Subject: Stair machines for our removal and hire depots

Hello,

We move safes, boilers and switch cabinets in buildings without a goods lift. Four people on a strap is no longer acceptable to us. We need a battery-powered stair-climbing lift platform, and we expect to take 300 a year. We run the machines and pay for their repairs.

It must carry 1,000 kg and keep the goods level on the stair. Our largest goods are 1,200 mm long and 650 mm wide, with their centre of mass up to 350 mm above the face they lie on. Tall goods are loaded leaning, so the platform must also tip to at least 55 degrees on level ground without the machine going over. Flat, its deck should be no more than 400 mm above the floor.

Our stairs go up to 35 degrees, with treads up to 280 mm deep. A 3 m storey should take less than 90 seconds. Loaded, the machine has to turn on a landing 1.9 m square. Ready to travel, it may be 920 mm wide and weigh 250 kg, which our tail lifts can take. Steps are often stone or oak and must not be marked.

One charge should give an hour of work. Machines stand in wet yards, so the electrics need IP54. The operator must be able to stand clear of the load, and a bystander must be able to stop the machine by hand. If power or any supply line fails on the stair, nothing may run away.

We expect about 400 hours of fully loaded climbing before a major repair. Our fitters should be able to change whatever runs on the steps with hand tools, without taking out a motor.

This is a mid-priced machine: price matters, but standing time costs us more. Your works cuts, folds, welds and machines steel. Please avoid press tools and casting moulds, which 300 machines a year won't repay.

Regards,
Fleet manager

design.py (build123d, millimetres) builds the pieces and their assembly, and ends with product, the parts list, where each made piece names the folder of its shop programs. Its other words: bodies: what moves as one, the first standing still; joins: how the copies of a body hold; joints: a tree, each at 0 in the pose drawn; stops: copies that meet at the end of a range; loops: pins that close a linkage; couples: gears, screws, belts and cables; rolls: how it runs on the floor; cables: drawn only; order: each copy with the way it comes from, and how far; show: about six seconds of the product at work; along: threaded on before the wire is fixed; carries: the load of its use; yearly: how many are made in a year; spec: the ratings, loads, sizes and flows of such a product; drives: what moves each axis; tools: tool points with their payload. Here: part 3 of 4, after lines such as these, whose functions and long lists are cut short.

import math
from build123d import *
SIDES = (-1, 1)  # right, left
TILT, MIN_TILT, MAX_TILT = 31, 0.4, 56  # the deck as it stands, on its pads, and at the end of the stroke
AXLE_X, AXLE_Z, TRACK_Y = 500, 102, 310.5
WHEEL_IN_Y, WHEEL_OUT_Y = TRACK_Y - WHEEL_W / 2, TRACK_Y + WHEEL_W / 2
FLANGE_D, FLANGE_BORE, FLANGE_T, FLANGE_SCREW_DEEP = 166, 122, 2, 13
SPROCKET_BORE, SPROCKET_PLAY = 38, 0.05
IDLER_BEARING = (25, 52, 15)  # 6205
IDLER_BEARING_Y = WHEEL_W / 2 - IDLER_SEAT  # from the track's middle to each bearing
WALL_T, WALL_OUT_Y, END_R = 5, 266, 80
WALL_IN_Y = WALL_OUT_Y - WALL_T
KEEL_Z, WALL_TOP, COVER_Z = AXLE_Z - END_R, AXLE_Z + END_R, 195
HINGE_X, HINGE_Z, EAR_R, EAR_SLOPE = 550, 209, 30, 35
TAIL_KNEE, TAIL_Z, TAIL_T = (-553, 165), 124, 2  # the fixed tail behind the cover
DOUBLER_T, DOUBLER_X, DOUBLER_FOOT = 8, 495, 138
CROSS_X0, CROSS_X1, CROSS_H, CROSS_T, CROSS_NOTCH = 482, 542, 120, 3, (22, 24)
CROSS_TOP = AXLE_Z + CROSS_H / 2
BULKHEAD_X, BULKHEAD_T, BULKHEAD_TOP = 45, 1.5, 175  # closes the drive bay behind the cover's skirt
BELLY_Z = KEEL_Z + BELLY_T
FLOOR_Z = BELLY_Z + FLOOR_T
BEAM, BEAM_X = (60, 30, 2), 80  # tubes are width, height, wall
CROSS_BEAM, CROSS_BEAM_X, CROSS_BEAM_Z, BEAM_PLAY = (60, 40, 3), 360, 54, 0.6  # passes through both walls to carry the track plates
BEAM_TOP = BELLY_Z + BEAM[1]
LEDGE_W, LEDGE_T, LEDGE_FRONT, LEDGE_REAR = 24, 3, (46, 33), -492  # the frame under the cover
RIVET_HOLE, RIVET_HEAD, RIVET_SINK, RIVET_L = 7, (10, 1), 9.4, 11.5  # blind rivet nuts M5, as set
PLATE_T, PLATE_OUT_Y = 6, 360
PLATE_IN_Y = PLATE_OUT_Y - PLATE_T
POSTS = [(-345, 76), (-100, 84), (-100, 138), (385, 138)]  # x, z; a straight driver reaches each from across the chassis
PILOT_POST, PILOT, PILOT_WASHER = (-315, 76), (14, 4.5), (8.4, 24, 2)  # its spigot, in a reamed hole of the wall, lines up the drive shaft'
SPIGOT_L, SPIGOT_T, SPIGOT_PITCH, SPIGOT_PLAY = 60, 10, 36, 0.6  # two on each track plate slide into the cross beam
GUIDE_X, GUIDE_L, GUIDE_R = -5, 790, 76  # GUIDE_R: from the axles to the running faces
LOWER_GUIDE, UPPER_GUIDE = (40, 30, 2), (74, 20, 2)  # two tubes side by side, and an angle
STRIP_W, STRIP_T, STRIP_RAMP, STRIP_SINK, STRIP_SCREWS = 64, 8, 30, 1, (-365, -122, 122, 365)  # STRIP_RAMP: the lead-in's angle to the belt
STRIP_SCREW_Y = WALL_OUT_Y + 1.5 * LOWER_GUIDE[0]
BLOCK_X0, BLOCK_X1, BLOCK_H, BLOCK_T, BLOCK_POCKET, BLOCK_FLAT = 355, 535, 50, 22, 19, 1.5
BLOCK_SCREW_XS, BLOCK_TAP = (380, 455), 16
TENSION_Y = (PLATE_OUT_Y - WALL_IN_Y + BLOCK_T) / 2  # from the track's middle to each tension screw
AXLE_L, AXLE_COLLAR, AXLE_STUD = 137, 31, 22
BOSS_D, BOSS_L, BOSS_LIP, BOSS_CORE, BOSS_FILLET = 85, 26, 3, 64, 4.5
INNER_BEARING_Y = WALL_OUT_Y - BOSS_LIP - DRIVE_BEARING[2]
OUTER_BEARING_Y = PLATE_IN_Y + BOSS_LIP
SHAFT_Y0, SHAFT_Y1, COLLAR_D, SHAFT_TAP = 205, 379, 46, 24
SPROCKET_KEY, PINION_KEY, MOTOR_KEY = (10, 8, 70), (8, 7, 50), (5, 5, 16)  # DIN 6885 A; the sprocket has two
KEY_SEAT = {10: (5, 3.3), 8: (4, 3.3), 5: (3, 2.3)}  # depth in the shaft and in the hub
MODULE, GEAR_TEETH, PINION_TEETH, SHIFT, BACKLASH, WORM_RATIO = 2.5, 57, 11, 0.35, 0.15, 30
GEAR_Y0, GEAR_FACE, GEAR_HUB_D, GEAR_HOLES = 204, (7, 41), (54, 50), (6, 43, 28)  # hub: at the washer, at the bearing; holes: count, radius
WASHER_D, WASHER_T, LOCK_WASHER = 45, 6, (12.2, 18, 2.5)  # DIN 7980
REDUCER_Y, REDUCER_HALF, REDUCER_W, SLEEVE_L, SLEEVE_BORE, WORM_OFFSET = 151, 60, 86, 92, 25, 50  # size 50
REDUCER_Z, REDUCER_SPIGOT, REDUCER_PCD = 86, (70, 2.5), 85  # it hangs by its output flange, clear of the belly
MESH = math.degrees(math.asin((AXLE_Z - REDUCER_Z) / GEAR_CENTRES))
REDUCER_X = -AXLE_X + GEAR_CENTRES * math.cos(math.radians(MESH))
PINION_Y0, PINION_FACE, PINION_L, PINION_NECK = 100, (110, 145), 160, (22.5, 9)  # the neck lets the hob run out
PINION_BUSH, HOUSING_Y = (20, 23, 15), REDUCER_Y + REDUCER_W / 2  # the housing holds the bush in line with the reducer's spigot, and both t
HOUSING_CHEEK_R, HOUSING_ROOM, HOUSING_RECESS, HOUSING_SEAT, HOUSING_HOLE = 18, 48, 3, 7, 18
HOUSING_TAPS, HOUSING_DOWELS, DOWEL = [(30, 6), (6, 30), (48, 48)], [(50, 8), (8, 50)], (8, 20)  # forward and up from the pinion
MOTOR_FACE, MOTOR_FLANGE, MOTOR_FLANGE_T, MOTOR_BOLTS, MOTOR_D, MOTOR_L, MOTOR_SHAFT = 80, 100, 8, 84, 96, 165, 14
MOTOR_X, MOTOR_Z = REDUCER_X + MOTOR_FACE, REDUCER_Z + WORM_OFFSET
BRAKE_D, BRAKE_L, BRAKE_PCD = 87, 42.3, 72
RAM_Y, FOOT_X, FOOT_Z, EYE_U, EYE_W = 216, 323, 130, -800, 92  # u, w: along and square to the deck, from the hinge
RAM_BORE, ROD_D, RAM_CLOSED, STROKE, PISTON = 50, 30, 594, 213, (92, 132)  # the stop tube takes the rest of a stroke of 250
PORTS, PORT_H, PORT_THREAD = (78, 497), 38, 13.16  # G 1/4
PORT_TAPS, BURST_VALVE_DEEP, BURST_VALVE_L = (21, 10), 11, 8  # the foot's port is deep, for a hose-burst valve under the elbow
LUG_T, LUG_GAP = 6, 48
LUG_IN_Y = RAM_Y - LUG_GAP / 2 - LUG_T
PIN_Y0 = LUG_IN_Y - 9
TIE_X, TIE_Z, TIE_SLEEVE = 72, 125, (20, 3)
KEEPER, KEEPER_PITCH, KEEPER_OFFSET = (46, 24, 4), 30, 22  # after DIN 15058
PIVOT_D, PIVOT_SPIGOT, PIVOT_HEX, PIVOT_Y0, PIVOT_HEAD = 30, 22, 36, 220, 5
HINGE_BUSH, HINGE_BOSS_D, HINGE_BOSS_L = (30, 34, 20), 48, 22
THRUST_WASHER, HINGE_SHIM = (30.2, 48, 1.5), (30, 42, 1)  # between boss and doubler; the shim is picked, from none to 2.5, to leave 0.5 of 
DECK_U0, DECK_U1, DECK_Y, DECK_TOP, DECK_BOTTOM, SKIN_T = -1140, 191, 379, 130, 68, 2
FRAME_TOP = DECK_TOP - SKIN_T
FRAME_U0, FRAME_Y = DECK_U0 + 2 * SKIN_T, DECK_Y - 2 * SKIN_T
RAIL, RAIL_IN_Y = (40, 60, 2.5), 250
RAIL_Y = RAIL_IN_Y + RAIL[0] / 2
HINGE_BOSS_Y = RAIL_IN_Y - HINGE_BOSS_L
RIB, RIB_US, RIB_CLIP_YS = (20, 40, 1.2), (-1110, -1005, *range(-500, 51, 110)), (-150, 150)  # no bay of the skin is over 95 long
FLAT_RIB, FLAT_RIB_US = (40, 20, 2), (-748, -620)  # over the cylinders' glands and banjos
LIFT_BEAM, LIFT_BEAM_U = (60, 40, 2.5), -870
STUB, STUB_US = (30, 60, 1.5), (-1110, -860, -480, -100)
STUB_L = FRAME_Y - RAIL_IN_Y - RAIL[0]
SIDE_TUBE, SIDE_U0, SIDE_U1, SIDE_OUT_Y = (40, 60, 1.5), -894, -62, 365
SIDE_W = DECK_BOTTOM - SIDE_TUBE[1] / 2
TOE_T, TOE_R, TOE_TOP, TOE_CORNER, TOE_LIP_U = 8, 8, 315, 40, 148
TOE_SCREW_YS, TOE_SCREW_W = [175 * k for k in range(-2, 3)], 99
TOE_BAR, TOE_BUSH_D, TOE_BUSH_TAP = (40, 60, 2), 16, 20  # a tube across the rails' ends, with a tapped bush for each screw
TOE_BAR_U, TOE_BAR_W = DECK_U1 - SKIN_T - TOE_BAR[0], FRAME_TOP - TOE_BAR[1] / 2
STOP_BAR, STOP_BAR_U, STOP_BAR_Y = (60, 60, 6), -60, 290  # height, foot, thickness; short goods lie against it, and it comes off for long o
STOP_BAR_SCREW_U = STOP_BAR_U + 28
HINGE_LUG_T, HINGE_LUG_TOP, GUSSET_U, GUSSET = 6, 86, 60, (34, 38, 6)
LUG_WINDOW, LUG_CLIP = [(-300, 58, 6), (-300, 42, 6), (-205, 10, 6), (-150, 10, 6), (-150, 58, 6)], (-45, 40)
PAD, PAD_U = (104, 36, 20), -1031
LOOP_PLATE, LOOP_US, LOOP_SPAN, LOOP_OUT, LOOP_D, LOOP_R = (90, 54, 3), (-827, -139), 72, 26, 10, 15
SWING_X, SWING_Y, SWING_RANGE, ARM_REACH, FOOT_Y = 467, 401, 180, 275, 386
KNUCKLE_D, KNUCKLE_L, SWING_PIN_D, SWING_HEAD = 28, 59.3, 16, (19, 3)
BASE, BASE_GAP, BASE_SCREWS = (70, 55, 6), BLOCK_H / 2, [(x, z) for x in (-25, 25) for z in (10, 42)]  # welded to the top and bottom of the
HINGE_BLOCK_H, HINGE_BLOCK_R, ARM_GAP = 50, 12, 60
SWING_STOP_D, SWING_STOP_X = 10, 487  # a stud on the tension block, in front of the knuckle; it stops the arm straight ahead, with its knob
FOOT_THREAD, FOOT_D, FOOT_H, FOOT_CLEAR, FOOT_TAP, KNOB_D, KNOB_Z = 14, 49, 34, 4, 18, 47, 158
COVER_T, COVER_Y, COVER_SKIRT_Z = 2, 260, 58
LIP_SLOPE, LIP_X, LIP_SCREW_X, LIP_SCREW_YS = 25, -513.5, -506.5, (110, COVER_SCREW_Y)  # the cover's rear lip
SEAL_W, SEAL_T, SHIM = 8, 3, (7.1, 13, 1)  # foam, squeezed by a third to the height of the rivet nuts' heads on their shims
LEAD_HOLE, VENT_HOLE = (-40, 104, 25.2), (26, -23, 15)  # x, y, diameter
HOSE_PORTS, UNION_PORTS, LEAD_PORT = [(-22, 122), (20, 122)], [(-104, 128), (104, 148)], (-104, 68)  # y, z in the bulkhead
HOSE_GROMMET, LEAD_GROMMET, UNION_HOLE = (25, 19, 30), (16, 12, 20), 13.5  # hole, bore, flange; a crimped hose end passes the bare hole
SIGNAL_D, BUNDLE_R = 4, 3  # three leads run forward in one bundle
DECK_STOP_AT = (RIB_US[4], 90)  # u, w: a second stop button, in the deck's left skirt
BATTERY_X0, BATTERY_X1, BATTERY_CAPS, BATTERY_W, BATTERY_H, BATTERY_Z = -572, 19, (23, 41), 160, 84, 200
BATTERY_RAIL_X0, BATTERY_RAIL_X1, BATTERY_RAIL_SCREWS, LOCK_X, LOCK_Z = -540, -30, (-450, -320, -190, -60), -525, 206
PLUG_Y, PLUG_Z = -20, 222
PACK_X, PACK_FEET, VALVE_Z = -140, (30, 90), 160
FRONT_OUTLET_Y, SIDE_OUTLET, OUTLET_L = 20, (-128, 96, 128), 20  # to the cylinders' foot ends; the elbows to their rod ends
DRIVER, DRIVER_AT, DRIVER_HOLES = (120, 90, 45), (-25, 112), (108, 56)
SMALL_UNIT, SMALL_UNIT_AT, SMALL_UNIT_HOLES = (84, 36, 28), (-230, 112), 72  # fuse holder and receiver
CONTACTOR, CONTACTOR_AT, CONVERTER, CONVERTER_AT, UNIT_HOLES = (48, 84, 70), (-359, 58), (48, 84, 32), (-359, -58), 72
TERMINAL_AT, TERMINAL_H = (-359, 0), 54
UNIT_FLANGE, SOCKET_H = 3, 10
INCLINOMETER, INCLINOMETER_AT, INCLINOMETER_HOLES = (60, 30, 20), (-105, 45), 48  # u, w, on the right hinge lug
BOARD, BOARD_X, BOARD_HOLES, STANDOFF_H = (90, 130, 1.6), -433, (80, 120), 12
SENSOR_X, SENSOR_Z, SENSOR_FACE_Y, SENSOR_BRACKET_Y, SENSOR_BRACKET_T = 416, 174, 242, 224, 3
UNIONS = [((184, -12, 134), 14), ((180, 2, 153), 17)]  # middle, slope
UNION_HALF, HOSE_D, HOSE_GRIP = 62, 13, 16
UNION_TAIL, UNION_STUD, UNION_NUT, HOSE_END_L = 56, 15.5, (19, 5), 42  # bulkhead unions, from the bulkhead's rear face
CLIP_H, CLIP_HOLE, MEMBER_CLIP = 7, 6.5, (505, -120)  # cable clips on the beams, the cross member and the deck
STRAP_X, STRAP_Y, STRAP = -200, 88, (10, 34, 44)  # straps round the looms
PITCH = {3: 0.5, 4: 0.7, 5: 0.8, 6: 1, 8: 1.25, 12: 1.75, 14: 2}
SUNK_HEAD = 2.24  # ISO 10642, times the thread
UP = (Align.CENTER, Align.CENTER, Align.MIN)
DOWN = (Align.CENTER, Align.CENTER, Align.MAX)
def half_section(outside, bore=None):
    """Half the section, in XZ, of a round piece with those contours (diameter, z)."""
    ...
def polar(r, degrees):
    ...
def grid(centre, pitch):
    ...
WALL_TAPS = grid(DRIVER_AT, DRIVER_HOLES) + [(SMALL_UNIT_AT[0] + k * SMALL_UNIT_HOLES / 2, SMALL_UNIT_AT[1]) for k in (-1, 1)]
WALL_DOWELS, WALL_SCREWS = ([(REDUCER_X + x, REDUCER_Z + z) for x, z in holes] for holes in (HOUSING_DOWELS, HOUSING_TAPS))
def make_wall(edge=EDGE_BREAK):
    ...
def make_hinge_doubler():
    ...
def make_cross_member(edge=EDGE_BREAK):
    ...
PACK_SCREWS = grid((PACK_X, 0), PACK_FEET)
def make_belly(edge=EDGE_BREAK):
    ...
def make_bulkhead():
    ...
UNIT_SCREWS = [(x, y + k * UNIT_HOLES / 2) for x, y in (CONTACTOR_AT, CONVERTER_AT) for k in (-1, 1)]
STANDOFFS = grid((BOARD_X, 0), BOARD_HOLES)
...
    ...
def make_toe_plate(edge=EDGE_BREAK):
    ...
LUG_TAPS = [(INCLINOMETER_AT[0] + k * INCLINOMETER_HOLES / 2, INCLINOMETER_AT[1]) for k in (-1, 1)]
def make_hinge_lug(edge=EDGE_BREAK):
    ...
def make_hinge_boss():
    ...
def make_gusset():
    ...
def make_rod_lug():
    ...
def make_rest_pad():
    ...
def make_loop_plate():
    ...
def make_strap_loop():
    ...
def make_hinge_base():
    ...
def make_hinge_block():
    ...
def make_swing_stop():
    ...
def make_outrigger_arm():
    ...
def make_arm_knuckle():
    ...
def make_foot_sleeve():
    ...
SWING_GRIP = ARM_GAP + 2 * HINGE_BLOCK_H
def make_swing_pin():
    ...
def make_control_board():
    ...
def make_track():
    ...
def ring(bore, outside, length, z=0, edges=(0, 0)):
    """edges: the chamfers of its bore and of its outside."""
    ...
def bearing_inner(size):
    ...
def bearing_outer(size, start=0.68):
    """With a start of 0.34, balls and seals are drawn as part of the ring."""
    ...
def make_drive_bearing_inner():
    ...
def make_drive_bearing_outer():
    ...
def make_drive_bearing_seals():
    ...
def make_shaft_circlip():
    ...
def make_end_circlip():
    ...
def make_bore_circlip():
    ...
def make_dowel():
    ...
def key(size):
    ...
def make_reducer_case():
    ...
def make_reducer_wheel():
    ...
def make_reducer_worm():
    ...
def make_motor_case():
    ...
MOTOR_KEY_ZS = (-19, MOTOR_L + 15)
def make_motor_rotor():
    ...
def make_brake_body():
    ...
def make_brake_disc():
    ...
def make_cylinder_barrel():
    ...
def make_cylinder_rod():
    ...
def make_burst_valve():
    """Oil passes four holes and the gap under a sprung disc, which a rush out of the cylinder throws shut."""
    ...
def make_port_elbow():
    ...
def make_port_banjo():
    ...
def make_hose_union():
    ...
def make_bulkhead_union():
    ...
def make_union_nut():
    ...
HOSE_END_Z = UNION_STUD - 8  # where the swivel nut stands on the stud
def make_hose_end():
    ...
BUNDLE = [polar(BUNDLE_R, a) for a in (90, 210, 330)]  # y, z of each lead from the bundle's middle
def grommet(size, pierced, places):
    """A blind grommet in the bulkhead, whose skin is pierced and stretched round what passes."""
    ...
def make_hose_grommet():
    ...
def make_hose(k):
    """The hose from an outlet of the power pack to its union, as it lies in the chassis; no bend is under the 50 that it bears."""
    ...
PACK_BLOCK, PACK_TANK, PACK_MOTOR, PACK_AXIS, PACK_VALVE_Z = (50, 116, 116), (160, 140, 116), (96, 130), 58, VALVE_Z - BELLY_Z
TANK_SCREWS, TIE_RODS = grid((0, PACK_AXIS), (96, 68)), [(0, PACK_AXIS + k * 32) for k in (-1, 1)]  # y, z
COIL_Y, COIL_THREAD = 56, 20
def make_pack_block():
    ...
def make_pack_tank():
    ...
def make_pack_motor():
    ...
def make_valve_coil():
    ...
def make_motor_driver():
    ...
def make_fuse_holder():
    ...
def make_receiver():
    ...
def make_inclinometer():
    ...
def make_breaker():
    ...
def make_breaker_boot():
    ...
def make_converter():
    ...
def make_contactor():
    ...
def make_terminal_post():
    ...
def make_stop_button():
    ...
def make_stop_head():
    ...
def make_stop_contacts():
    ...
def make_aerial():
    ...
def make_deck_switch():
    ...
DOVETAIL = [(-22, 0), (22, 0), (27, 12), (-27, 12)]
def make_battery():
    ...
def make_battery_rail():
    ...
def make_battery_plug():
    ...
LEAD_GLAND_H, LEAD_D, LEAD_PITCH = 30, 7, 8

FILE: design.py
def make_lead_gland():
    with BuildPart() as gland:
        revolve(half_section([(25, -10), (25, 0), (29, 0), (29, 22), (20, LEAD_GLAND_H)]), Axis.Z)
        with BuildSketch(Plane.XY, Plane.XY.offset(10)):
            RegularPolygon(30 / 2, 6, major_radius=False)
        extrude(amount=8)
        with Locations((0, 0, 20)):
            Cylinder(16 / 2, LEAD_GLAND_H, align=DOWN, mode=Mode.SUBTRACT)
        with GridLocations(LEAD_PITCH, 0, 2, 1):  # its seal grips each lead by itself
            Hole(LEAD_D / 2 + 0.1)
    return gland.part


def make_gland_nut():
    with BuildPart() as lock_nut:
        with BuildSketch():
            RegularPolygon(32 / 2, 6, major_radius=False)
        extrude(amount=6)
        Hole(25 / 2)
    return lock_nut.part


def make_tube_plug():
    w, h, wall = SIDE_TUBE
    with BuildPart() as plug:
        with BuildSketch():
            RectangleRounded(w, h, 2 * wall)
        extrude(amount=3)
        with BuildSketch():  # its ribs grip the tube
            RectangleRounded(w - 2 * wall + 0.06, h - 2 * wall + 0.06, wall + 0.03)
            RectangleRounded(w - 4 * wall, h - 4 * wall, wall / 2, mode=Mode.SUBTRACT)
        extrude(amount=-17)
    return plug.part


KNOB_STUD = KNOB_Z - (FOOT_CLEAR + FOOT_H - FOOT_TAP + 2)


def make_star_knob():
    with BuildPart() as knob:
        with BuildSketch(Plane.XY.offset(15)) as star:
            Circle(KNOB_D / 2)
            with PolarLocations(0.56 * KNOB_D, 7):
                Circle(0.15 * KNOB_D, mode=Mode.SUBTRACT)
            fillet(star.vertices(), 3)
        extrude(amount=15)
        fillet(knob.faces().sort_by(Axis.Z)[-1].edges(), 2)
        with BuildSketch() as hub:  # fluted like the star
            Circle(26 / 2)
            with PolarLocations(17, 7):
                Circle(5.5, mode=Mode.SUBTRACT)
            fillet(hub.vertices(), 2)
        extrude(amount=15)
        Cylinder(FOOT_THREAD / 2, 20, align=UP, mode=Mode.SUBTRACT)
    return knob.part


def make_knob_stud():
    with BuildPart() as stud:
        Cylinder(FOOT_THREAD / 2, 20, align=UP)
        Cylinder(FOOT_THREAD / 2, KNOB_STUD, align=DOWN)
    return stud.part


def make_foot():
    with BuildPart() as foot:
        revolve(half_section([(FOOT_D - 7, 0), (FOOT_D, 4), (FOOT_D, 22), (28, FOOT_H)]), Axis.Z)
        with Locations((0, 0, FOOT_H)):
            Hole(FOOT_THREAD / 2, FOOT_TAP)
    return foot.part


def make_standoff():
    with BuildPart() as standoff:
        with BuildSketch():
            RegularPolygon(5.5 / 2, 6, major_radius=False)
        extrude(amount=STANDOFF_H)
        Cylinder(3 / 2, 5, align=DOWN)
        with Locations((0, 0, STANDOFF_H)):
            Hole(3 / 2, 7)
    return standoff.part


def make_clinch_nut():
    with BuildPart() as clinch:
        revolve(half_section([(CLINCH_HOLE, -0.9), (CLINCH_HOLE, 0), (8.7, 0), (8.7, 2)]), Axis.Z)
        Hole(5 / 2)
    return clinch.part

def rivet_nut(head, length, sheet):
    """As set in a sheet of that thickness, with its collar folded behind it."""
    collar = [(RIVET_HOLE, -sheet - 1.2), (RIVET_SINK, -sheet - 1.2), (RIVET_SINK, -sheet), (RIVET_HOLE, -sheet)]
    with BuildPart() as piece:
        revolve(half_section([(RIVET_HOLE - 0.8, -length), (RIVET_HOLE, 0.4 - length), *collar, *head], [(5, -length), (5, 6 - length), (5.6, 6 - length), (5.6, head[-1][1])]), Axis.Z)
    return piece.part


def make_cover_nut():
    return rivet_nut([(RIVET_HOLE, 0), (RIVET_HEAD[0], 0), RIVET_HEAD], RIVET_L, LEDGE_T + SHIM[2])


def strip_nut(sheet):
    return rivet_nut([(RIVET_HOLE, (RIVET_HOLE - RIVET_SINK) / 2), (RIVET_SINK, 0)], RIVET_L, sheet)


def make_cover_seal():
    front, rear, run = LEDGE_FRONT[0] - 1, LEDGE_REAR - 0.5, SEAL_W * math.cos(math.radians(LIP_SLOPE))
    return rim(LEDGE_DEPTH - SEAL_T, SEAL_T, 2 * LEDGE_T, (front, rear - run), (LEDGE_IN_Y + 1, LEDGE_IN_Y + 1 + SEAL_W), [(front, front - SEAL_W), (rear, rear - run)])


def make_vent_patch():
    with BuildPart() as patch:
        Cylinder(21 / 2, 0.4, align=DOWN)
    return patch.part


def cable_clip(wall):
    hole = CLIP_HOLE
    with BuildPart() as clip:
        Box(8, 2 * CLIP_H, 2 * CLIP_H, align=UP)
        fillet(clip.edges().filter_by(Axis.X).group_by(Axis.Z)[-1], CLIP_H - 1)
        revolve(half_section([(hole - 1.5, -wall - 5), (hole + 0.8, -wall - 0.6), (hole + 0.8, -wall), (hole - 0.3, -wall), (hole - 0.3, 0)]), Axis.Z)
        Box(2, 2 * hole, wall + 5, align=DOWN, mode=Mode.SUBTRACT)
        with Locations(Plane.YZ.shift_origin((0, 0, CLIP_H))):
            Hole(BUNDLE_R + SIGNAL_D / 2 + 0.2)
    return clip.part


def make_loom_strap():
    with BuildPart() as strap:
        with BuildSketch(Plane.YZ):
            with Locations((0, STRAP[2] / 2)):
                RectangleRounded(*STRAP[1:], 5)
                RectangleRounded(STRAP[1] - 2, STRAP[2] - 2, 4, mode=Mode.SUBTRACT)
        extrude(amount=STRAP[0] / 2, both=True)
    return strap.part


def make_friction_screw():
    with BuildPart() as piece:
        revolve(half_section([(3, 0), (3, 1.6), (4.8, 1.6), (6, 2.2), (6, 5.4), (4.8, 6)]), Axis.Z)
        with BuildSketch(Plane.XY.offset(6)):
            RegularPolygon(3 / 2, 6, major_radius=False)
        extrude(amount=-2, mode=Mode.SUBTRACT)
    return piece.part


# ---------------------------------------------------------------- screws and nuts

HEX = {10: (16, 6.4), 12: (18, 7.5), 14: (21, 8.8)}  # across flats, height of a bolt's head
SOCKET = {3: 2.5, 4: 3, 5: 4, 6: 5, 8: 6, 12: 10}


def hexagon(d, height):
    flats = HEX[d][0]
    with BuildPart() as piece:
        with BuildSketch():
            RegularPolygon(flats / 2, 6, major_radius=False)
        extrude(amount=height)
        revolve(half_section([(flats, 0), (1.16 * flats, 0.06 * flats), (1.16 * flats, height - 0.06 * flats), (flats, height)]), Axis.Z, mode=Mode.INTERSECT)
    return piece.part


def nut(d, height):
    with BuildPart() as piece:
        add(hexagon(d, height))
        Hole(d / 2)
    return piece.part


def make_axle_nut():
    with BuildPart() as piece:
        add(hexagon(12, 10.8))
        with Locations((0, 0, 10.8)):  # the nylon insert's collar
            Cone(16.9 / 2, 14.4 / 2, 3.6, align=UP)
        Hole(12 / 2)
    return piece.part


def screw(name):
    """A screw by its standard and size, such as ISO4762 M6x12."""
    standard, size = name.split(" M")
    d, length = map(int, size.split("x"))
    cap = {3: 5.5, 4: 7, 5: 8.5, 6: 10, 8: 13, 12: 18}.get(d, 0)
    dome, rise = {4: (7.6, 2.2), 5: (9.5, 2.75), 8: (14, 4.4)}.get(d, (0, 0))
    head = {"ISO4762": [(d, 0), (cap, 0), (cap, 0.9 * d), (cap - 0.2 * d, d)],
            "ISO7380": [(d, 0), (dome, 0), (dome, 0.15 * rise), (0.85 * dome, 0.55 * rise), (0.55 * dome, rise)],
            "ISO7045": [(d, 0), (1.9 * d, 0), (1.9 * d, 0.33 * d), (1.6 * d, 0.58 * d), (1.1 * d, 0.74 * d)],
            "ISO10642": [(d, (1 - SUNK_HEAD) * d / 2), (SUNK_HEAD * d, 0)],
            "ISO4017": [(d, 0)]}[standard]
    with BuildPart() as piece:
        revolve(half_section([(d - 1, -length), (d, 0.5 - length), *head]), Axis.Z)
        if standard == "ISO4017":
            add(hexagon(d, HEX[d][1]))
        else:
            with BuildSketch(Plane.XY.offset(head[-1][1])):
                if standard == "ISO7045":
                    Rectangle(0.9 * d, 0.2 * d)
                    Rectangle(0.2 * d, 0.9 * d)
                else:
                    RegularPolygon(SOCKET[d] / 2 * (1 if standard == "ISO4762" else 0.8), 6, major_radius=False)
            extrude(amount=-0.42 * d, mode=Mode.SUBTRACT)
    return piece.part


# ---------------------------------------------------------------- places

def across(s, x, y, z, way=1):
    """On side s at y from the middle, with z pointing outward (way 1) or inward (way -1)."""
    return Pos(x, s * y, z) * Rot(-90 * s * way, 0, 0)


def upright(s, y, t):
    """For a flat plate t thick that stands on side s with its inner face at y."""
    return Pos(0, y + t if s > 0 else -y, 0) * Rot(90, 0, 0)


def facing(point, z_dir, x_dir=None):
    return Plane(point, x_dir=x_dir, z_dir=z_dir).location


def seated(shaft_d, size, z):
    """For a key in its seat."""
    return facing((shaft_d / 2 - KEY_SEAT[size[0]][0], 0, z), (1, 0, 0), (0, 0, 1))


def at(place, *point):
    return tuple((place * Pos(*point)).position)


def way(place, *direction):
    return tuple((place * Pos(*direction)).position - place.position)


FLIP = Rot(180, 0, 0)
LENGTHWISE, CROSSWISE = facing((0, 0, 0), (1, 0, 0), (0, 1, 0)), Rot(90, 0, 0)  # tubes along x and along y, their height upright
DECK = Pos(HINGE_X, 0, HINGE_Z) * Rot(0, TILT, 0)
EYE_X, _, EYE_Z = at(DECK, EYE_U, 0, EYE_W)
RAM_LEAN = math.degrees(math.atan2(EYE_X - FOOT_X, EYE_Z - FOOT_Z))
RAM_OUT = math.hypot(EYE_X - FOOT_X, EYE_Z - FOOT_Z) - RAM_CLOSED
RAM = {s: Pos(FOOT_X, s * RAM_Y, FOOT_Z) * Rot(0, RAM_LEAN, 0) for s in SIDES}
ELBOW = {s: RAM[s] * facing((PORT_H, 0, PORTS[0]), (1, 0, 0), (0, -s, 0)) for s in SIDES}
BANJO = {s: RAM[s] * facing((PORT_H, 0, PORTS[1]), (1, 0, 0), (0, -s, 0)) for s in SIDES}
UNION = [Pos(*middle) * Rot(0, 90 - slope, 0) for middle, slope in UNIONS]
PINION = {s: Pos(REDUCER_X, 0, REDUCER_Z) * Rot(0, 180 + MESH + (MESH * GEAR_TEETH + 180) / PINION_TEETH, 0) * across(s, 0, PINION_Y0, 0) for s in SIDES}
HOUSING = {s: facing((REDUCER_X, s * HOUSING_Y, REDUCER_Z), (0, s, 0), (s < 0, 0, s > 0)) for s in SIDES}
MOTOR = {s: facing((MOTOR_X, s * REDUCER_Y, MOTOR_Z), (1, 0, 0), (0, 0, 1)) for s in SIDES}
PACK = Pos(PACK_X, 0, BELLY_Z)
OUTLETS = [*(facing((PACK_X + PACK_BLOCK[0] / 2 + OUTLET_L, s * FRONT_OUTLET_Y, VALVE_Z), (1, 0, 0)) for s in SIDES),
           *(facing((SIDE_OUTLET[0] + OUTLET_L + 4, s * SIDE_OUTLET[1], SIDE_OUTLET[2]), (1, 0, 0)) for s in SIDES)]
ROD_UNION = [Pos(BULKHEAD_X, *port) * LENGTHWISE for port in UNION_PORTS]
HOSE_ENDS = [*(p * Pos(0, 0, -UNION_HALF) for p in UNION), *(p * Pos(0, 0, -UNION_TAIL) for p in ROD_UNION)]
CLIPS = [(BEAM_X, LEAD_PORT[0], BEAM_TOP), (CROSS_BEAM_X, LEAD_PORT[0], CROSS_BEAM_Z + CROSS_BEAM[1] / 2), (*MEMBER_CLIP, CROSS_TOP)]
LUG_FACE_Y, GUIDE_Z = RAIL_IN_Y - HINGE_LUG_T, AXLE_Z - GUIDE_R + STRIP_T + LOWER_GUIDE[1] / 2
GUIDE_YS = [STRIP_SCREW_Y - k * LOWER_GUIDE[0] for k in (1, 0)]
RIB_CLIPS = [DECK * facing((DECK_STOP_AT[0], y, FRAME_TOP - RIB[1]), (0, 0, -1), (0, 1, 0)) for y in RIB_CLIP_YS]
STOPS = [STOP, DECK * across(1, DECK_STOP_AT[0], DECK_Y, DECK_STOP_AT[1])]
FOOT_SCREW_X = SWING_X - ARM_REACH
ARM_FOOT_Z = AXLE_Z - ARM_GAP / 2
WHEEL_FACES = [(WHEEL_IN_Y, -1), (WHEEL_OUT_Y, 1)]


def drive(s, y, way=1):
    return across(s, -AXLE_X, y, AXLE_Z, way)


def idle(s, y, way=1):
    return across(s, AXLE_X, y, AXLE_Z, way)


def flanges(s):
    return [axle(s, y, k) for axle in (drive, idle) for y, k in WHEEL_FACES]


def drive_bearings(s):
    return [drive(s, INNER_BEARING_Y), drive(s, OUTER_BEARING_Y)]


def idler_bearings(s):
    return [idle(s, TRACK_Y + k * IDLER_BEARING_Y, k) for k in (-1, 1)]


def on_lug(point):
    """On the inner face of the right hinge lug."""
    return DECK * across(-1, point[0], LUG_FACE_Y, point[1], -1)


def strips(s):
    """The skid under the lower run's guides, and the strip on the upper's."""
    return [Pos(GUIDE_X, s * TRACK_Y, AXLE_Z) * Rot(0, 0, 90 - 90 * s) * Rot(0, turn, 0) * Pos(0, 0, GUIDE_R - STRIP_T) for turn in (180, 0)]


def strip_nuts(xs, run):
    """Under the strips of the upper run (1) or the lower."""
    return [facing((GUIDE_X + x, s * STRIP_SCREW_Y, AXLE_Z + run * (GUIDE_R - STRIP_T)), (0, 0, run)) for s in SIDES for x in xs]


def keepers(s):
    foot = across(s, FOOT_X, LUG_IN_Y, FOOT_Z - KEEPER_OFFSET, -1)
    return [foot, DECK * across(s, EYE_U - KEEPER_OFFSET, LUG_IN_Y, EYE_W, -1) * Rot(0, 0, 90)]


def hinge_bases(s):
    """The lower and the upper one, each with y pointing away from the tension block."""
    return [facing((SWING_X, s * PLATE_OUT_Y, AXLE_Z + k * BASE_GAP), (0, s, 0), (-s * k, 0, 0)) for k in (-1, 1)]


def loop_plates(s):
    return [DECK * across(s, u, SIDE_OUT_Y, SIDE_W) for u in LOOP_US]


def floor_unit(centre):
    return Pos(*centre, FLOOR_Z) * Rot(0, 0, 90)


def wall_unit(s, centre):
    return facing((centre[0], s * WALL_IN_Y, centre[1]), (0, -s, 0), (-s, 0, 0))


SCREWS = {
    "Strip screw": "ISO10642 M5x20", "Block screw": "ISO7380 M8x16", "Tension screw": "ISO4762 M8x45", "Post screw": "ISO4762 M8x20", "Flange screw": "ISO7380 M4x12",
    "Shaft screw": "ISO4762 M12x30", "Reducer screw": "ISO4762 M8x20", "Housing screw": "ISO7380 M8x20", "Motor screw": "ISO4762 M6x16", "Brake screw": "ISO4762 M4x50", "Pack screw": "ISO7380 M8x16",
    "Driver screw": "ISO4762 M4x10", "Unit screw": "ISO4762 M4x8", "Board screw": "ISO4762 M3x6", "Cover screw": "ISO7045 M5x16", "Rail screw": "ISO4762 M5x16",
    "Battery screw": "ISO4762 M6x60", "Keeper screw": "ISO4762 M6x10", "Tie bolt": "ISO4017 M10x70", "Hinge bolt": "ISO4017 M14x25", "Toe screw": "ISO10642 M8x25", "Bar screw": "ISO4762 M8x20",
    "Base screw": "ISO4762 M6x12", "Tank screw": "ISO4762 M6x60", "Sensor screw": "ISO4762 M4x8"}


def copies(piece, places):
    return [place * piece for place in places]


def screws(name, places):
    return copies(screw(SCREWS[name]), places)


if __name__ == "__main__":
    assembly = Compound(children=[
        *copies(make_wall(), [upright(s, WALL_IN_Y, WALL_T) for s in SIDES]),  # Wall
        *copies(make_hinge_doubler(), [upright(s, WALL_IN_Y - DOUBLER_T, DOUBLER_T) for s in SIDES]),  # Hinge doubler
        Pos() * make_cross_member(),  # Cross member-1
        Pos() * make_belly(),  # Belly-1
        Pos(0, 0, BELLY_Z) * make_drive_floor(),  # Drive floor-1
        Pos(BULKHEAD_X) * LENGTHWISE * make_bulkhead(),  # Bulkhead-1
        Pos() * make_tail_plate(),  # Tail plate-1
        Pos(BEAM_X, 0, BELLY_Z + BEAM[1] / 2) * CROSSWISE * make_floor_beam(),  # Floor beam-1
        Pos(CROSS_BEAM_X, 0, CROSS_BEAM_Z) * CROSSWISE * make_cross_beam(),  # Cross beam-1
        *copies(make_cylinder_bracket(), [upright(s, y, LUG_T) for s in SIDES for y in (LUG_IN_Y, RAM_Y + LUG_GAP / 2)]),  # Cylinder bracket
        *copies(make_lower_guide(), [Pos(LOWER_X0 + LOWER_L / 2, s * y, GUIDE_Z) * LENGTHWISE for s in SIDES for y in GUIDE_YS]),  # Lower guide
        *copies(make_guide_nose(), [Pos(GUIDE_X + GUIDE_END - NOSE_L / 2, s * y, GUIDE_Z) * Rot(0, 0, 180) * LENGTHWISE for s in SIDES for y in GUIDE_YS]),  # Guide nose
        *copies(make_upper_guide(), [Pos(GUIDE_X, s * WALL_OUT_Y, AXLE_Z + GUIDE_R - STRIP_T) * Rot(0, 0, 90 * s) for s in SIDES]),  # Upper guide
        Pos() * make_cover_frame(),  # Cover frame-1
        on_cover(LIP_SCREW_X, 0, LEDGE_DEPTH + LEDGE_T) * make_cover_bar(),  # Cover bar-1
        upright(-1, SENSOR_BRACKET_Y, SENSOR_BRACKET_T) * make_sensor_bracket(),  # Sensor bracket-1
        *copies(make_bearing_boss(), [drive(s, WALL_OUT_Y, -1) for s in SIDES]),  # Bearing boss
        *copies(make_tie_sleeve(), [across(s, TIE_X, RAM_Y, TIE_Z) for s in SIDES]),  # Tie sleeve
        *screws("Tie bolt", [across(s, TIE_X, LUG_IN_Y, TIE_Z, -1) for s in SIDES]),  # Tie bolt
        *copies(nut(10, 8.4), [across(s, TIE_X, RAM_Y + LUG_GAP / 2 + LUG_T, TIE_Z) for s in SIDES]),  # Tie nut
        *copies(make_track_skid(), [strips(s)[0] for s in SIDES]),  # Track skid
        *copies(make_wear_strip(), [strips(s)[1] for s in SIDES]),  # Wear strip
        *copies(strip_nut(LOWER_GUIDE[2]), strip_nuts(STRIP_SCREWS[:-1], -1)),  # Lower nut
        *copies(strip_nut(CROSS_BEAM[2]), strip_nuts(STRIP_SCREWS[-1:], -1)),  # Beam nut
        *copies(strip_nut(UPPER_GUIDE[2]), strip_nuts(STRIP_SCREWS, 1)),  # Upper nut
        *screws("Strip screw", [p * Pos(x, STRIP_SCREW_Y - TRACK_Y, STRIP_T - STRIP_SINK) for s in SIDES for p in strips(s) for x in STRIP_SCREWS]),  # Strip screw

        *copies(make_track_plate(), [upright(s, PLATE_IN_Y, PLATE_T) for s in SIDES]),  # Track plate
        *copies(make_spigot(), [facing((CROSS_BEAM_X + k * SPIGOT_PITCH / 2, s * PLATE_IN_Y, CROSS_BEAM_Z), (1, 0, 0), (0, -s, 0)) * Pos(0, 0, -SPIGOT_T / 2) for s in SIDES for k in (-1, 1)]),  # Spigot
        *copies(make_post(), [across(s, x, PLATE_IN_Y, z, -1) for s in SIDES for x, z in POSTS]),  # Post
        *screws("Post screw", [across(s, x, WALL_IN_Y - gap, z, -1) for s in SIDES for (x, z), gap in (*((p, 0) for p in POSTS), (PILOT_POST, PILOT_WASHER[2]))]),  # Post screw
        *copies(make_pilot_post(), [across(s, PILOT_POST[0], PLATE_IN_Y, PILOT_POST[1], -1) for s in SIDES]),  # Pilot post
        *copies(ring(*PILOT_WASHER), [across(s, PILOT_POST[0], WALL_IN_Y, PILOT_POST[1], -1) for s in SIDES]),  # Pilot washer
        *copies(make_outer_boss(), [drive(s, PLATE_IN_Y + BOSS_L, -1) for s in SIDES]),  # Outer boss
        *copies(make_inner_tension_block(), [across(s, 0, WALL_IN_Y, AXLE_Z, -1) for s in SIDES]),  # Inner tension block
        *copies(make_outer_tension_block(), [across(s, 0, PLATE_OUT_Y, AXLE_Z) for s in SIDES]),  # Outer tension block
        *screws("Block screw", [p for s in SIDES for p in (*(across(s, x, WALL_OUT_Y, AXLE_Z) for x in BLOCK_SCREW_XS), across(s, BLOCK_SCREW_XS[0], PLATE_IN_Y, AXLE_Z, -1))]),  # Block screw
        *screws("Tension screw", [facing((BLOCK_X1 - BLOCK_FLAT, s * (TRACK_Y + k * TENSION_Y), AXLE_Z), (1, 0, 0)) for s in SIDES for k in (-1, 1)]),  # Tension screw
        *copies(make_track(), [Pos(0, s * TRACK_Y, AXLE_Z) for s in SIDES]),  # Track
        *copies(make_sprocket(), [drive(s, WHEEL_IN_Y) for s in SIDES]),  # Sprocket
        *copies(make_idler(), [idle(s, WHEEL_IN_Y) for s in SIDES]),  # Idler
        *copies(make_wheel_flange(), [p for s in SIDES for p in flanges(s)]),  # Wheel flange
        *screws("Flange screw", [p * Pos(x, y, FLANGE_T) for s in SIDES for p in flanges(s) for x, y in FLANGE_SCREWS]),  # Flange screw
        *copies(make_idler_axle(), [idle(s, TRACK_Y - AXLE_L / 2) for s in SIDES]),  # Idler axle
        *copies(ring(13, 24, 2.5), [idle(s, WALL_IN_Y - BLOCK_T, -1) for s in SIDES]),  # Axle washer
        *copies(make_axle_nut(), [idle(s, WALL_IN_Y - BLOCK_T - 2.5, -1) for s in SIDES]),  # Axle nut
        *copies(bearing_inner(IDLER_BEARING), [p for s in SIDES for p in idler_bearings(s)]),  # Idler bearing inner
        *copies(bearing_outer(IDLER_BEARING, 0.34), [p for s in SIDES for p in idler_bearings(s)]),  # Idler bearing outer
        *copies(make_shaft_circlip(), [p * Pos(0, 0, IDLER_BEARING[2]) for s in SIDES for p in idler_bearings(s)]),  # Axle circlip

        *copies(make_drive_shaft(), [drive(s, SHAFT_Y0) for s in SIDES]),  # Drive shaft
        *copies(make_drive_bearing_inner(), [p for s in SIDES for p in drive_bearings(s)]),  # Drive bearing inner
        *copies(make_drive_bearing_outer(), [p for s in SIDES for p in drive_bearings(s)]),  # Drive bearing outer
        *copies(make_drive_bearing_seals(), [p for s in SIDES for p in drive_bearings(s)]),  # Drive bearing seals
        *copies(make_bore_circlip(), [drive(s, WALL_OUT_Y - BOSS_GROOVE_Z, -1) for s in SIDES]),  # Boss circlip
        *copies(make_end_circlip(), [drive(s, SHAFT_Y0 + END_GROOVE_Z) for s in SIDES]),  # End circlip
        *copies(key(SPROCKET_KEY), [drive(s, TRACK_Y) * Rot(0, 0, turn) * seated(SPROCKET_BORE, SPROCKET_KEY, 0) for s in SIDES for turn in KEY_TURNS]),  # Sprocket key
        *copies(make_spacer_ring(), [drive(s, WHEEL_OUT_Y) for s in SIDES]),  # Spacer ring
        *copies(make_gear(), [drive(s, GEAR_Y0) for s in SIDES]),  # Gear
        *copies(make_end_washer(), [drive(s, GEAR_Y0, -1) for s in SIDES]),  # End washer
        *copies(ring(*LOCK_WASHER), [drive(s, GEAR_Y0 - WASHER_T, -1) for s in SIDES]),  # Lock washer
        *screws("Shaft screw", [drive(s, GEAR_Y0 - WASHER_T - LOCK_WASHER[2], -1) for s in SIDES]),  # Shaft screw
        *copies(make_pinion_shaft(), PINION.values()),  # Pinion shaft
        *copies(key(PINION_KEY), [p * seated(SLEEVE_BORE, PINION_KEY, REDUCER_Y - PINION_Y0) for p in PINION.values()]),  # Pinion key
        *copies(make_shaft_circlip(), [p * Pos(0, 0, z) for p in PINION.values() for z in (PINION_SEAT[0] - 1.2, PINION_SEAT[1])]),  # Pinion circlip
        *copies(make_reducer_case(), [Pos(REDUCER_X, s * REDUCER_Y, REDUCER_Z) for s in SIDES]),  # Reducer case
        *copies(make_reducer_wheel(), [p * Pos(0, 0, REDUCER_Y - PINION_Y0) for p in PINION.values()]),  # Reducer wheel
        *copies(make_reducer_worm(), MOTOR.values()),  # Reducer worm
        *copies(make_pinion_housing(), HOUSING.values()),  # Pinion housing
        *copies(ring(*PINION_BUSH), [p * Pos(0, 0, HOUSING_CHEEK_Z) for p in HOUSING.values()]),  # Pinion bush
        *screws("Reducer screw", [p * Pos(x, y, HOUSING_SEAT) for p in HOUSING.values() for x, y in FLANGE_BOLTS]),  # Reducer screw
        *copies(make_dowel(), [across(s, x, WALL_OUT_Y - DOWEL[1], z) for s in SIDES for x, z in WALL_DOWELS]),  # Housing dowel
        *screws("Housing screw", [across(s, x, WALL_OUT_Y, z) for s in SIDES for x, z in WALL_SCREWS]),  # Housing screw
        *copies(make_motor_case(), MOTOR.values()),  # Motor case
        *copies(make_motor_rotor(), MOTOR.values()),  # Motor rotor
        *copies(key(MOTOR_KEY), [p * seated(MOTOR_SHAFT, MOTOR_KEY, z) for p in MOTOR.values() for z in MOTOR_KEY_ZS]),  # Motor key
        *screws("Motor screw", [p * Pos(x, y, MOTOR_FLANGE_T) for p in MOTOR.values() for x, y in grid((0, 0), (MOTOR_BOLTS, MOTOR_BOLTS))]),  # Motor screw
        *copies(make_brake_body(), [p * Pos(0, 0, MOTOR_L) for p in MOTOR.values()]),  # Brake body
        *copies(make_brake_disc(), [p * Pos(0, 0, MOTOR_L) for p in MOTOR.values()]),  # Brake disc
        *screws("Brake screw", [p * Pos(*polar(BRAKE_PCD / 2, a), MOTOR_L + BRAKE_L) for p in MOTOR.values() for a in (0, 120, 240)]),  # Brake screw

        PACK * make_pack_block(),  # Pack block-1
        PACK * make_pack_tank(),  # Pack tank-1
        PACK * make_pack_motor(),  # Pack motor-1
        *copies(make_valve_coil(), [PACK * across(s, 0, COIL_Y, PACK_VALVE_Z) for s in SIDES]),  # Valve coil
        *screws("Pack screw", [Pos(x, y, KEEL_Z) * FLIP for x, y in PACK_SCREWS]),  # Pack screw
        *screws("Tank screw", [PACK * facing((PACK_BLOCK[0] / 2, y, z), (1, 0, 0)) for y, z in TANK_SCREWS]),  # Tank screw
        *copies(make_hose_union(), UNION),  # Hose union
        *copies(make_bulkhead_union(), ROD_UNION),  # Bulkhead union
        *copies(make_union_nut(), [p * Pos(0, 0, BULKHEAD_T) for p in ROD_UNION]),  # Union nut
        *copies(make_hose_end(), [p * Pos(0, 0, HOSE_END_Z) for p in ROD_UNION]),  # Hose end
        *copies(make_hose_grommet(), [Pos(BULKHEAD_X, *port) * LENGTHWISE for port in HOSE_PORTS]),  # Hose grommet
        Pos(BULKHEAD_X, *LEAD_PORT) * LENGTHWISE * grommet(LEAD_GROMMET, SIGNAL_D, BUNDLE),  # Lead grommet-1
        Pos(*CLIPS[0]) * cable_clip(BEAM[2]),  # Rear clip-1
        *copies(cable_clip(CROSS_T), [Pos(*p) for p in CLIPS[1:]]),  # Front clip
        *copies(make_loom_strap(), [Pos(STRAP_X, s * STRAP_Y, BELLY_Z) for s in SIDES]),  # Loom strap
        Pos() * make_hose(0),  # Right foot hose-1
        Pos() * make_hose(1),  # Left foot hose-1
        Pos() * make_hose(2),  # Right rod hose-1
        Pos() * make_hose(3),  # Left rod hose-1
        *copies(make_cylinder_barrel(), RAM.values()),  # Cylinder barrel
        *copies(make_cylinder_rod(), [p * Pos(0, 0, RAM_OUT) for p in RAM.values()]),  # Cylinder rod
        *copies(make_burst_valve(), [p * Pos(0, 0, -BURST_VALVE_DEEP) for p in ELBOW.values()]),  # Burst valve
        *copies(make_port_elbow(), ELBOW.values()),  # Port elbow
        *copies(make_port_banjo(), BANJO.values()),  # Port banjo
        *copies(make_cylinder_pin(), [p for s in SIDES for p in (across(s, FOOT_X, PIN_Y0, FOOT_Z), DECK * across(s, EYE_U, PIN_Y0, EYE_W))]),  # Cylinder pin
        *copies(make_keeper(), [p for s in SIDES for p in keepers(s)]),  # Keeper
        *screws("Keeper screw", [p * Pos(k * KEEPER_PITCH / 2, 0, KEEPER[2]) for s in SIDES for p in keepers(s) for k in (-1, 1)]),  # Keeper screw

        *copies(make_motor_driver(), [wall_unit(s, DRIVER_AT) for s in SIDES]),  # Motor driver

        *screws("Driver screw", [wall_unit(s, p) * Pos(0, 0, UNIT_FLANGE + 2) for s in SIDES for p in WALL_TAPS[:4]]),  # Driver screw
        wall_unit(-1, SMALL_UNIT_AT) * make_receiver(),  # Receiver-1
        wall_unit(1, SMALL_UNIT_AT) * make_fuse_holder(),  # Fuse holder-1
        floor_unit(CONTACTOR_AT) * make_contactor(),  # Contactor-1
        floor_unit(CONVERTER_AT) * make_converter(),  # Converter-1
        Pos(*TERMINAL_AT, FLOOR_Z) * make_terminal_post(),  # Terminal post-1
        *screws("Unit screw", [p * Pos(0, 0, UNIT_FLANGE) for p in [*(wall_unit(s, q) for s in SIDES for q in WALL_TAPS[4:]), *map(floor_unit, UNIT_SCREWS)]]),  # Unit screw
        *copies(make_standoff(), [Pos(x, y, FLOOR_Z) for x, y in STANDOFFS]),  # Standoff
        Pos(BOARD_X, 0, FLOOR_Z + STANDOFF_H) * make_control_board(),  # Control board-1
        *screws("Board screw", [Pos(x, y, FLOOR_Z + STANDOFF_H + BOARD[2]) for x, y in STANDOFFS]),  # Board screw
        across(-1, SENSOR_X, SENSOR_FACE_Y, SENSOR_Z) * make_deck_switch(),  # Deck switch-1
        *copies(nut(12, 6), [across(-1, SENSOR_X, SENSOR_BRACKET_Y + SENSOR_BRACKET_T * (k > 0), SENSOR_Z, k) for k in (-1, 1)]),  # Switch nut

        Pos() * make_cover(),  # Cover-1
        Pos() * make_cover_seal(),  # Cover seal-1
        *copies(ring(*SHIM), [on_cover(*p, LEDGE_DEPTH) for p in COVER_SCREWS]),  # Cover shim
        *copies(make_cover_nut(), [on_cover(*p, LEDGE_DEPTH - SHIM[2]) for p in COVER_SCREWS]),  # Cover nut
        *screws("Cover screw", [on_cover(*p) for p in COVER_SCREWS]),  # Cover screw
        on_cover(*VENT_HOLE[:2], COVER_T) * make_vent_patch(),  # Vent patch-1
        *copies(make_clinch_nut(), [Pos(x, 0, COVER_Z - COVER_T) * FLIP for x in BATTERY_RAIL_SCREWS]),  # Clinch nut
        on_cover(*LEAD_HOLE[:2]) * make_lead_gland(),  # Lead gland-1
        on_cover(*LEAD_HOLE[:2], COVER_T) * FLIP * make_gland_nut(),  # Gland nut-1
        *copies(make_stop_button(), STOPS),  # Stop button
        *copies(make_stop_head(), STOPS),  # Stop head
        *copies(make_stop_contacts(), STOPS),  # Stop contacts
        BREAKERS[0] * make_breaker(),  # Main breaker-1
        BREAKERS[1] * make_breaker(),  # Control breaker-1
        *copies(make_breaker_boot(), BREAKERS),  # Breaker boot
        AERIAL * make_aerial(),  # Aerial-1
        AERIAL * Pos(0, 0, -TAIL_T) * FLIP * nut(12, 6),  # Aerial nut-1
        Pos(0, 0, BATTERY_Z) * make_battery_rail(),  # Battery rail-1
        *screws("Rail screw", [Pos(x, 0, BATTERY_Z + DOVETAIL[2][1] - 6) for x in BATTERY_RAIL_SCREWS]),  # Rail screw
        Pos(0, 0, BATTERY_Z) * make_battery(),  # Battery-1
        *screws("Battery screw", [across(1, LOCK_X, BATTERY_W / 2 - 10, LOCK_Z)]),  # Battery screw
        Pos(BATTERY_X1, PLUG_Y, PLUG_Z) * make_battery_plug(),  # Battery plug-1

        *copies(make_pivot_pin(), [across(s, HINGE_X, PIVOT_Y0, HINGE_Z) for s in SIDES]),  # Pivot pin
        *screws("Hinge bolt", [across(s, HINGE_X, WALL_OUT_Y, HINGE_Z) * Rot(0, 0, 30) for s in SIDES]),  # Hinge bolt
        *copies(ring(*THRUST_WASHER), [across(s, HINGE_X, WALL_IN_Y - DOUBLER_T - HINGE_SHIM[2], HINGE_Z, -1) for s in SIDES]),  # Thrust washer
        *copies(ring(*HINGE_SHIM), [across(s, HINGE_X, WALL_IN_Y - DOUBLER_T, HINGE_Z, -1) for s in SIDES]),  # Hinge shim
        DECK * make_deck_skin(),  # Deck skin-1
        *copies(make_deck_rail(), [DECK * Pos(FRAME_U0 + RAIL_L / 2, s * RAIL_Y, FRAME_TOP - RAIL[1] / 2) * LENGTHWISE for s in SIDES]),  # Deck rail
        *copies(make_deck_rib(), [DECK * Pos(u, 0, FRAME_TOP - RIB[1] / 2) * CROSSWISE for u in RIB_US]),  # Deck rib
        *copies(make_flat_rib(), [DECK * Pos(u, 0, FRAME_TOP - FLAT_RIB[1] / 2) * CROSSWISE for u in FLAT_RIB_US]),  # Flat rib
        DECK * Pos(LIFT_BEAM_U, 0, FRAME_TOP - LIFT_BEAM[1] / 2) * CROSSWISE * make_lift_beam(),  # Lift beam-1
        *copies(make_deck_stub(), [DECK * Pos(u, s * (FRAME_Y - STUB_L / 2), FRAME_TOP - STUB[1] / 2) * CROSSWISE for s in SIDES for u in STUB_US]),  # Deck stub
        *copies(make_side_tube(), [DECK * Pos(SIDE_U0 + SIDE_L / 2, s * (SIDE_OUT_Y - SIDE_TUBE[0] / 2), SIDE_W) * LENGTHWISE for s in SIDES]),  # Side tube
        *copies(make_tube_plug(), [DECK * facing((u, s * (SIDE_OUT_Y - SIDE_TUBE[0] / 2), SIDE_W), (k, 0, 0), (0, 1, 0)) for s in SIDES for u, k in ((SIDE_U0, -1), (SIDE_U1, 1))]),  # Tube plug
        DECK * Pos(TOE_BAR_U + TOE_BAR[0] / 2, 0, TOE_BAR_W) * CROSSWISE * make_toe_bar(),  # Toe bar-1
        *copies(make_toe_bush(), [DECK * Pos(TOE_BAR_U, y, TOE_SCREW_W) * LENGTHWISE for y in TOE_SCREW_YS]),  # Toe bush
        DECK * make_toe_plate(),  # Toe plate-1
        *screws("Toe screw", [DECK * Pos(DECK_U1 + TOE_T, y, TOE_SCREW_W) * LENGTHWISE for y in TOE_SCREW_YS]),  # Toe screw
        *copies(make_bar_bush(), [DECK * Pos(STOP_BAR_SCREW_U, s * RAIL_Y, FRAME_TOP - RAIL[1]) for s in SIDES]),  # Bar bush
        DECK * make_stop_bar(),  # Stop bar-1
        *screws("Bar screw", [DECK * Pos(STOP_BAR_SCREW_U, s * RAIL_Y, DECK_TOP + STOP_BAR[2]) for s in SIDES]),  # Bar screw
        *copies(make_hinge_lug(), [DECK * upright(s, LUG_FACE_Y, HINGE_LUG_T) for s in SIDES]),  # Hinge lug
        *copies(make_hinge_boss(), [DECK * across(s, 0, HINGE_BOSS_Y, 0) for s in SIDES]),  # Hinge boss
        *copies(ring(*HINGE_BUSH), [DECK * across(s, 0, HINGE_BOSS_Y + 1, 0) for s in SIDES]),  # Hinge bush
        *copies(make_gusset(), [DECK * facing((GUSSET_U - s * GUSSET[2] / 2, s * RAIL_IN_Y, DECK_BOTTOM), (s, 0, 0), (0, s, 0)) for s in SIDES]),  # Gusset
        *copies(make_rod_lug(), [DECK * upright(s, y, LUG_T) for s in SIDES for y in (LUG_IN_Y, RAM_Y + LUG_GAP / 2)]),  # Rod lug
        *copies(make_rest_pad(), [DECK * Pos(PAD_U, s * RAIL_Y, DECK_BOTTOM - PAD[2]) for s in SIDES]),  # Rest pad
        *copies(make_loop_plate(), [p for s in SIDES for p in loop_plates(s)]),  # Loop plate
        *copies(make_strap_loop(), [p * Pos(0, 0, LOOP_PLATE[2]) for s in SIDES for p in loop_plates(s)]),  # Strap loop
        on_lug(INCLINOMETER_AT) * make_inclinometer(),  # Inclinometer-1
        *screws("Sensor screw", [on_lug(p) * Pos(0, 0, UNIT_FLANGE) for p in LUG_TAPS]),  # Sensor screw
        on_lug(LUG_CLIP) * cable_clip(HINGE_LUG_T),  # Lug clip-1
        *copies(cable_clip(RIB[2]), RIB_CLIPS),  # Rib clip

        *copies(make_hinge_base(), [p for s in SIDES for p in hinge_bases(s)]),  # Hinge base
        *copies(make_hinge_block(), [p * Pos(0, BASE[1] - HINGE_BLOCK_H / 2, BASE[2]) for s in SIDES for p in hinge_bases(s)]),  # Hinge block
        *screws("Base screw", [across(s, x, PLATE_OUT_Y + BASE[2], z) for s in SIDES for x, z in BASE_TAPS]),  # Base screw
        *copies(make_swing_stop(), [across(s, SWING_STOP_X, PLATE_OUT_Y + BLOCK_T, AXLE_Z) for s in SIDES]),  # Swing stop
        *copies(make_swing_pin(), [Pos(SWING_X, s * SWING_Y, AXLE_Z + SWING_GRIP / 2 + SWING_HEAD[1]) * FLIP for s in SIDES]),  # Swing pin
        *copies(make_friction_screw(), [across(s, SWING_X, SWING_Y - SWING_PIN_D / 2 + 0.08, ARM_FOOT_Z + KNUCKLE_L / 2, -1) for s in SIDES]),  # Friction screw
        *copies(make_arm_knuckle(), [Pos(SWING_X, s * SWING_Y, ARM_FOOT_Z) * Rot(0, 0, -90 * s) for s in SIDES]),  # Arm knuckle
        *copies(make_outrigger_arm(), [facing((SWING_X, s * SWING_Y, AXLE_Z), (0, -s, 0), (-1, 0, 0)) for s in SIDES]),  # Outrigger arm
        *copies(make_foot_sleeve(), [Pos(FOOT_SCREW_X, s * FOOT_Y, ARM_FOOT_Z) for s in SIDES]),  # Foot sleeve
        *copies(make_star_knob(), [Pos(FOOT_SCREW_X, s * FOOT_Y, KNOB_Z) for s in SIDES]),  # Star knob
        *copies(make_knob_stud(), [Pos(FOOT_SCREW_X, s * FOOT_Y, KNOB_Z) for s in SIDES]),  # Knob stud
        *copies(nut(FOOT_THREAD, 12.8), [Pos(FOOT_SCREW_X, s * FOOT_Y, FOOT_CLEAR + FOOT_H) for s in SIDES]),  # Foot nut
        *copies(make_foot(), [Pos(FOOT_SCREW_X, s * FOOT_Y, FOOT_CLEAR) for s in SIDES]),  # Foot
    ])


# ---------------------------------------------------------------- the product

RED, GREY, ZINC = "#b01c26 paint", "#c2c4c2 paint", "zinc steel"
S235, S355, C45, ALLOY, STAINLESS = "mild steel S235", "structural steel S355", "steel C45", "alloy steel 42CrMo4", "stainless steel 304"
GEAR_STEEL = "case-hardening steel 16MnCr5"
SHEET_ALUMINIUM, BAR_ALUMINIUM = "aluminium 5052-H32", "aluminium 6061-T6"
HAND = {-1: "right", 1: "left"}


def made(material, finish, *names):
    return {name: {"folder": name.lower().replace(" ", "_"), "material": material, "finish": finish} for name in names}


def bought(what, finish, material, grams, *threads):
    return {"bought": what, "finish": finish, "material": material, "grams": grams, **({"threads": list(threads)} if threads else {})}


def springy(what, grams):
    return {**bought(what, "blackened spring steel", "spring steel", grams), "flexible": True}


def thread(d, start, end, male=False, pitch=None):
    return {"male": male, "d": d, "pitch": pitch or PITCH[d], "from": list(start), "to": list(end)}


def port_stud():
    return thread(PORT_THREAD, (0, 0, 0), (0, 0, -9), True, 1.337)


def of(name, s, each=1, which=None):
    """The copies of a piece on side s, where each side has that many; which picks some of them."""
    first = 1 + each * (s > 0)
    return [f"{name}-{first + k}" for k in (range(each) if which is None else which)]


def one(name, s, each=1, k=0):
    return of(name, s, each)[k]


def every(name, count):
    return [f"{name}-{k + 1}" for k in range(count)]


REDUCER = "worm gearbox size 50, 30:1, 84 N m at 1400 rpm, self-locking at rest, hollow shaft 25, input 14"
MOTOR_NAME = "brushless motor 48 V 800 W 1500 rpm, 5.1 N m, Hall sensors and winding thermistor, shaft 14 at both ends"
BRAKE = "spring-applied brake 4 N m, 24 V 20 W, bore 14, 87 x 42.3, flange"
CYLINDER = "hydraulic cylinder 50/30 x 250, with a stop tube that ends its stroke at 213, bushed eyes for 25 mm pins, 180 bar"
POWER_PACK = "centre block of a hydraulic power pack: gear pump 2.5 l/min, relief valve 125 bar, 4/3 valve, counterbalance valves"
BATTERY = "lithium rack battery 48 V 40 Ah with protection board, thermistor and key switch"
BEARING_6207 = "ball bearing 6207-2RS, 35 x 72 x 17"
E_STOP = "emergency stop button 22 mm, 40 mm head, twist release, 2 NC"
HOSES = ("Right foot hose", "Left foot hose", "Right rod hose", "Left rod hose")
KNOB = "star knob 47 with M14 stud"

PIECES = {
    **made(S355, RED, "Wall", "Hinge doubler", "Drive floor", "Floor beam", "Cross beam", "Cylinder bracket", "Lower guide", "Guide nose", "Track plate", "Spigot", "Bearing boss", "Outer boss"),
    **made(S235, RED, "Cross member", "Belly", "Bulkhead", "Tail plate", "Cover frame", "Cover bar", "Upper guide", "Sensor bracket", "Post", "Pilot post", "Tie sleeve"),
    **made(S355, GREY, "Deck rail", "Deck rib", "Flat rib", "Lift beam", "Hinge lug", "Hinge boss", "Rod lug", "Toe bar", "Toe bush", "Toe plate", "Bar bush", "Stop bar"),
    **made(S355, GREY, "Outer tension block", "Hinge base", "Hinge block", "Outrigger arm", "Arm knuckle", "Foot sleeve"),
    **made(S235, GREY, "Deck stub", "Side tube", "Gusset", "Swing stop"),
    **made(SHEET_ALUMINIUM, GREY, "Deck skin", "Cover"),
    **made(BAR_ALUMINIUM, GREY, "Inner tension block"),
    **made(BAR_ALUMINIUM, "aluminium", "Sprocket", "Idler", "Pinion housing"),
    **made(STAINLESS, "stainless steel", "Wheel flange"),
    **made(S355, ZINC, "Loop plate", "Strap loop"),  # plated as a pair; the plate's edge is ground bare for its weld to the deck
    **made(ALLOY, "bright steel", "Drive shaft"),
    **made(GEAR_STEEL, "bright steel", "Pinion shaft"),
    **made(ALLOY, ZINC, "Cylinder pin", "Pivot pin"),
    **made(GEAR_STEEL, "blackened steel", "Gear"),
    **made(ALLOY, "blackened steel", "Swing pin"),
    **made(C45, ZINC, "Idler axle"),
    **made(S235, ZINC, "Spacer ring", "End washer", "Keeper"),
    **made("HDPE", "black plastic", "Wear strip", "Track skid"),  # UHMW polyethylene
    **made("TPU", "black rubber", "Rest pad"),  # 95 Shore A
    **made("FR4", "green", "Control board"),
    **{name: {"bought": size, "finish": "blackened steel"} for name, size in SCREWS.items()},
    **{name: {"bought": SCREWS[name], "finish": "stainless steel"} for name in ("Tension screw", "Cover screw")},
    "Axle washer": {"bought": "ISO7089 M12"}, "Axle nut": {"bought": "ISO7040 M12"}, "Tie nut": {"bought": "ISO4032 M10"},
    "Switch nut": {"bought": "ISO4035 M12x1"}, "Aerial nut": {"bought": "ISO4035 M12x1"}, "Foot nut": {"bought": "ISO4032 M14", "finish": ZINC},
    "Clinch nut": {"bought": "CLINCH M5"},
    **{name: {**bought(f"blind rivet nut M5, {kind}, steel", ZINC, "steel", 2, thread(5, (0, 0, 6 - RIVET_L), (0, 0, -RIVET_L))), "set": True}
       for kind, names in (("flat head, sheet 2.5-4.5", ["Cover nut"]), ("countersunk head, sheet 1.5-4", ["Lower nut", "Beam nut", "Upper nut"])) for name in names},
    "Cover shim": bought("shim ring DIN 988 7 x 13 x 1", ZINC, "steel", 0.7),
    "Hinge shim": bought("shim ring DIN 988 30 x 42 x 1", ZINC, "steel", 5),
    "Thrust washer": bought("composite thrust washer 30 x 48 x 1.5", "tin-plated steel", "steel strip with sintered bronze and PTFE lining", 12),
    "Pilot washer": bought("large washer ISO7093 M8, 24 x 2", ZINC, "steel", 6),
    "Housing dowel": bought("hardened dowel pin 8 m6 x 20 with an extraction thread, ISO 8735", "bright steel", "hardened steel", 7),
    "Friction screw": bought("set screw with nylon tip M6 x 6, socket 3", "blackened steel", "steel", 0.6, thread(6, (0, 0, 1.6), (0, 0, 6), True)),
    "Cover seal": {**bought("self-adhesive closed-cell EPDM foam tape 8 x 3", "black rubber", "foam", 8), "flexible": True},
    "Vent patch": bought("self-adhesive vent 21 mm, membrane on a polyester backing, IP67", "black plastic", "PET", 0.2),
    "Hose grommet": {**bought("rubber grommet, blind and slit, for a 25 mm hole, 25 x 19, 1.5 mm panel", "black rubber", "rubber", 3), "flexible": True},
    "Lead grommet": {**bought("rubber grommet, blind, for a 16 mm hole, 16 x 12, 1.5 mm panel", "black rubber", "rubber", 1), "flexible": True},
    **{name: bought(f"arrowhead cable clip for a 6.5 mm hole in a {sheet} mm panel", "black plastic", "PA6", 1)
       for name, sheet in (("Rear clip", BEAM[2]), ("Front clip", CROSS_T), ("Lug clip", HINGE_LUG_T), ("Rib clip", RIB[2]))},
    "Loom strap": {**bought("self-adhesive hook-and-loop cable strap, 10 wide", "black plastic", "PA6", 2), "flexible": True},
    "Pinion bush": bought("wrapped composite bush 20 x 23 x 15", "tin-plated steel", "steel strip with sintered bronze and PTFE lining", 11),
    "Idler bearing inner": {"bought": "BEARING 6205"}, "Idler bearing outer": {"bought": "BEARING 6205"},
    "Drive bearing inner": bought(BEARING_6207, "bright steel", "bearing steel", 85),
    "Drive bearing outer": bought(BEARING_6207, "bright steel", "bearing steel", 140),
    "Drive bearing seals": bought(BEARING_6207, "black plastic", "balls, cage and seals", 65),
    "Lock washer": bought("spring lock washer M12, DIN 7980, square section, 12.2 x 18 x 2.5", ZINC, "spring steel", 2.3),
    "Boss circlip": springy("bore circlip DIN 472 72 x 2.5, groove 75 x 2.65", 20),
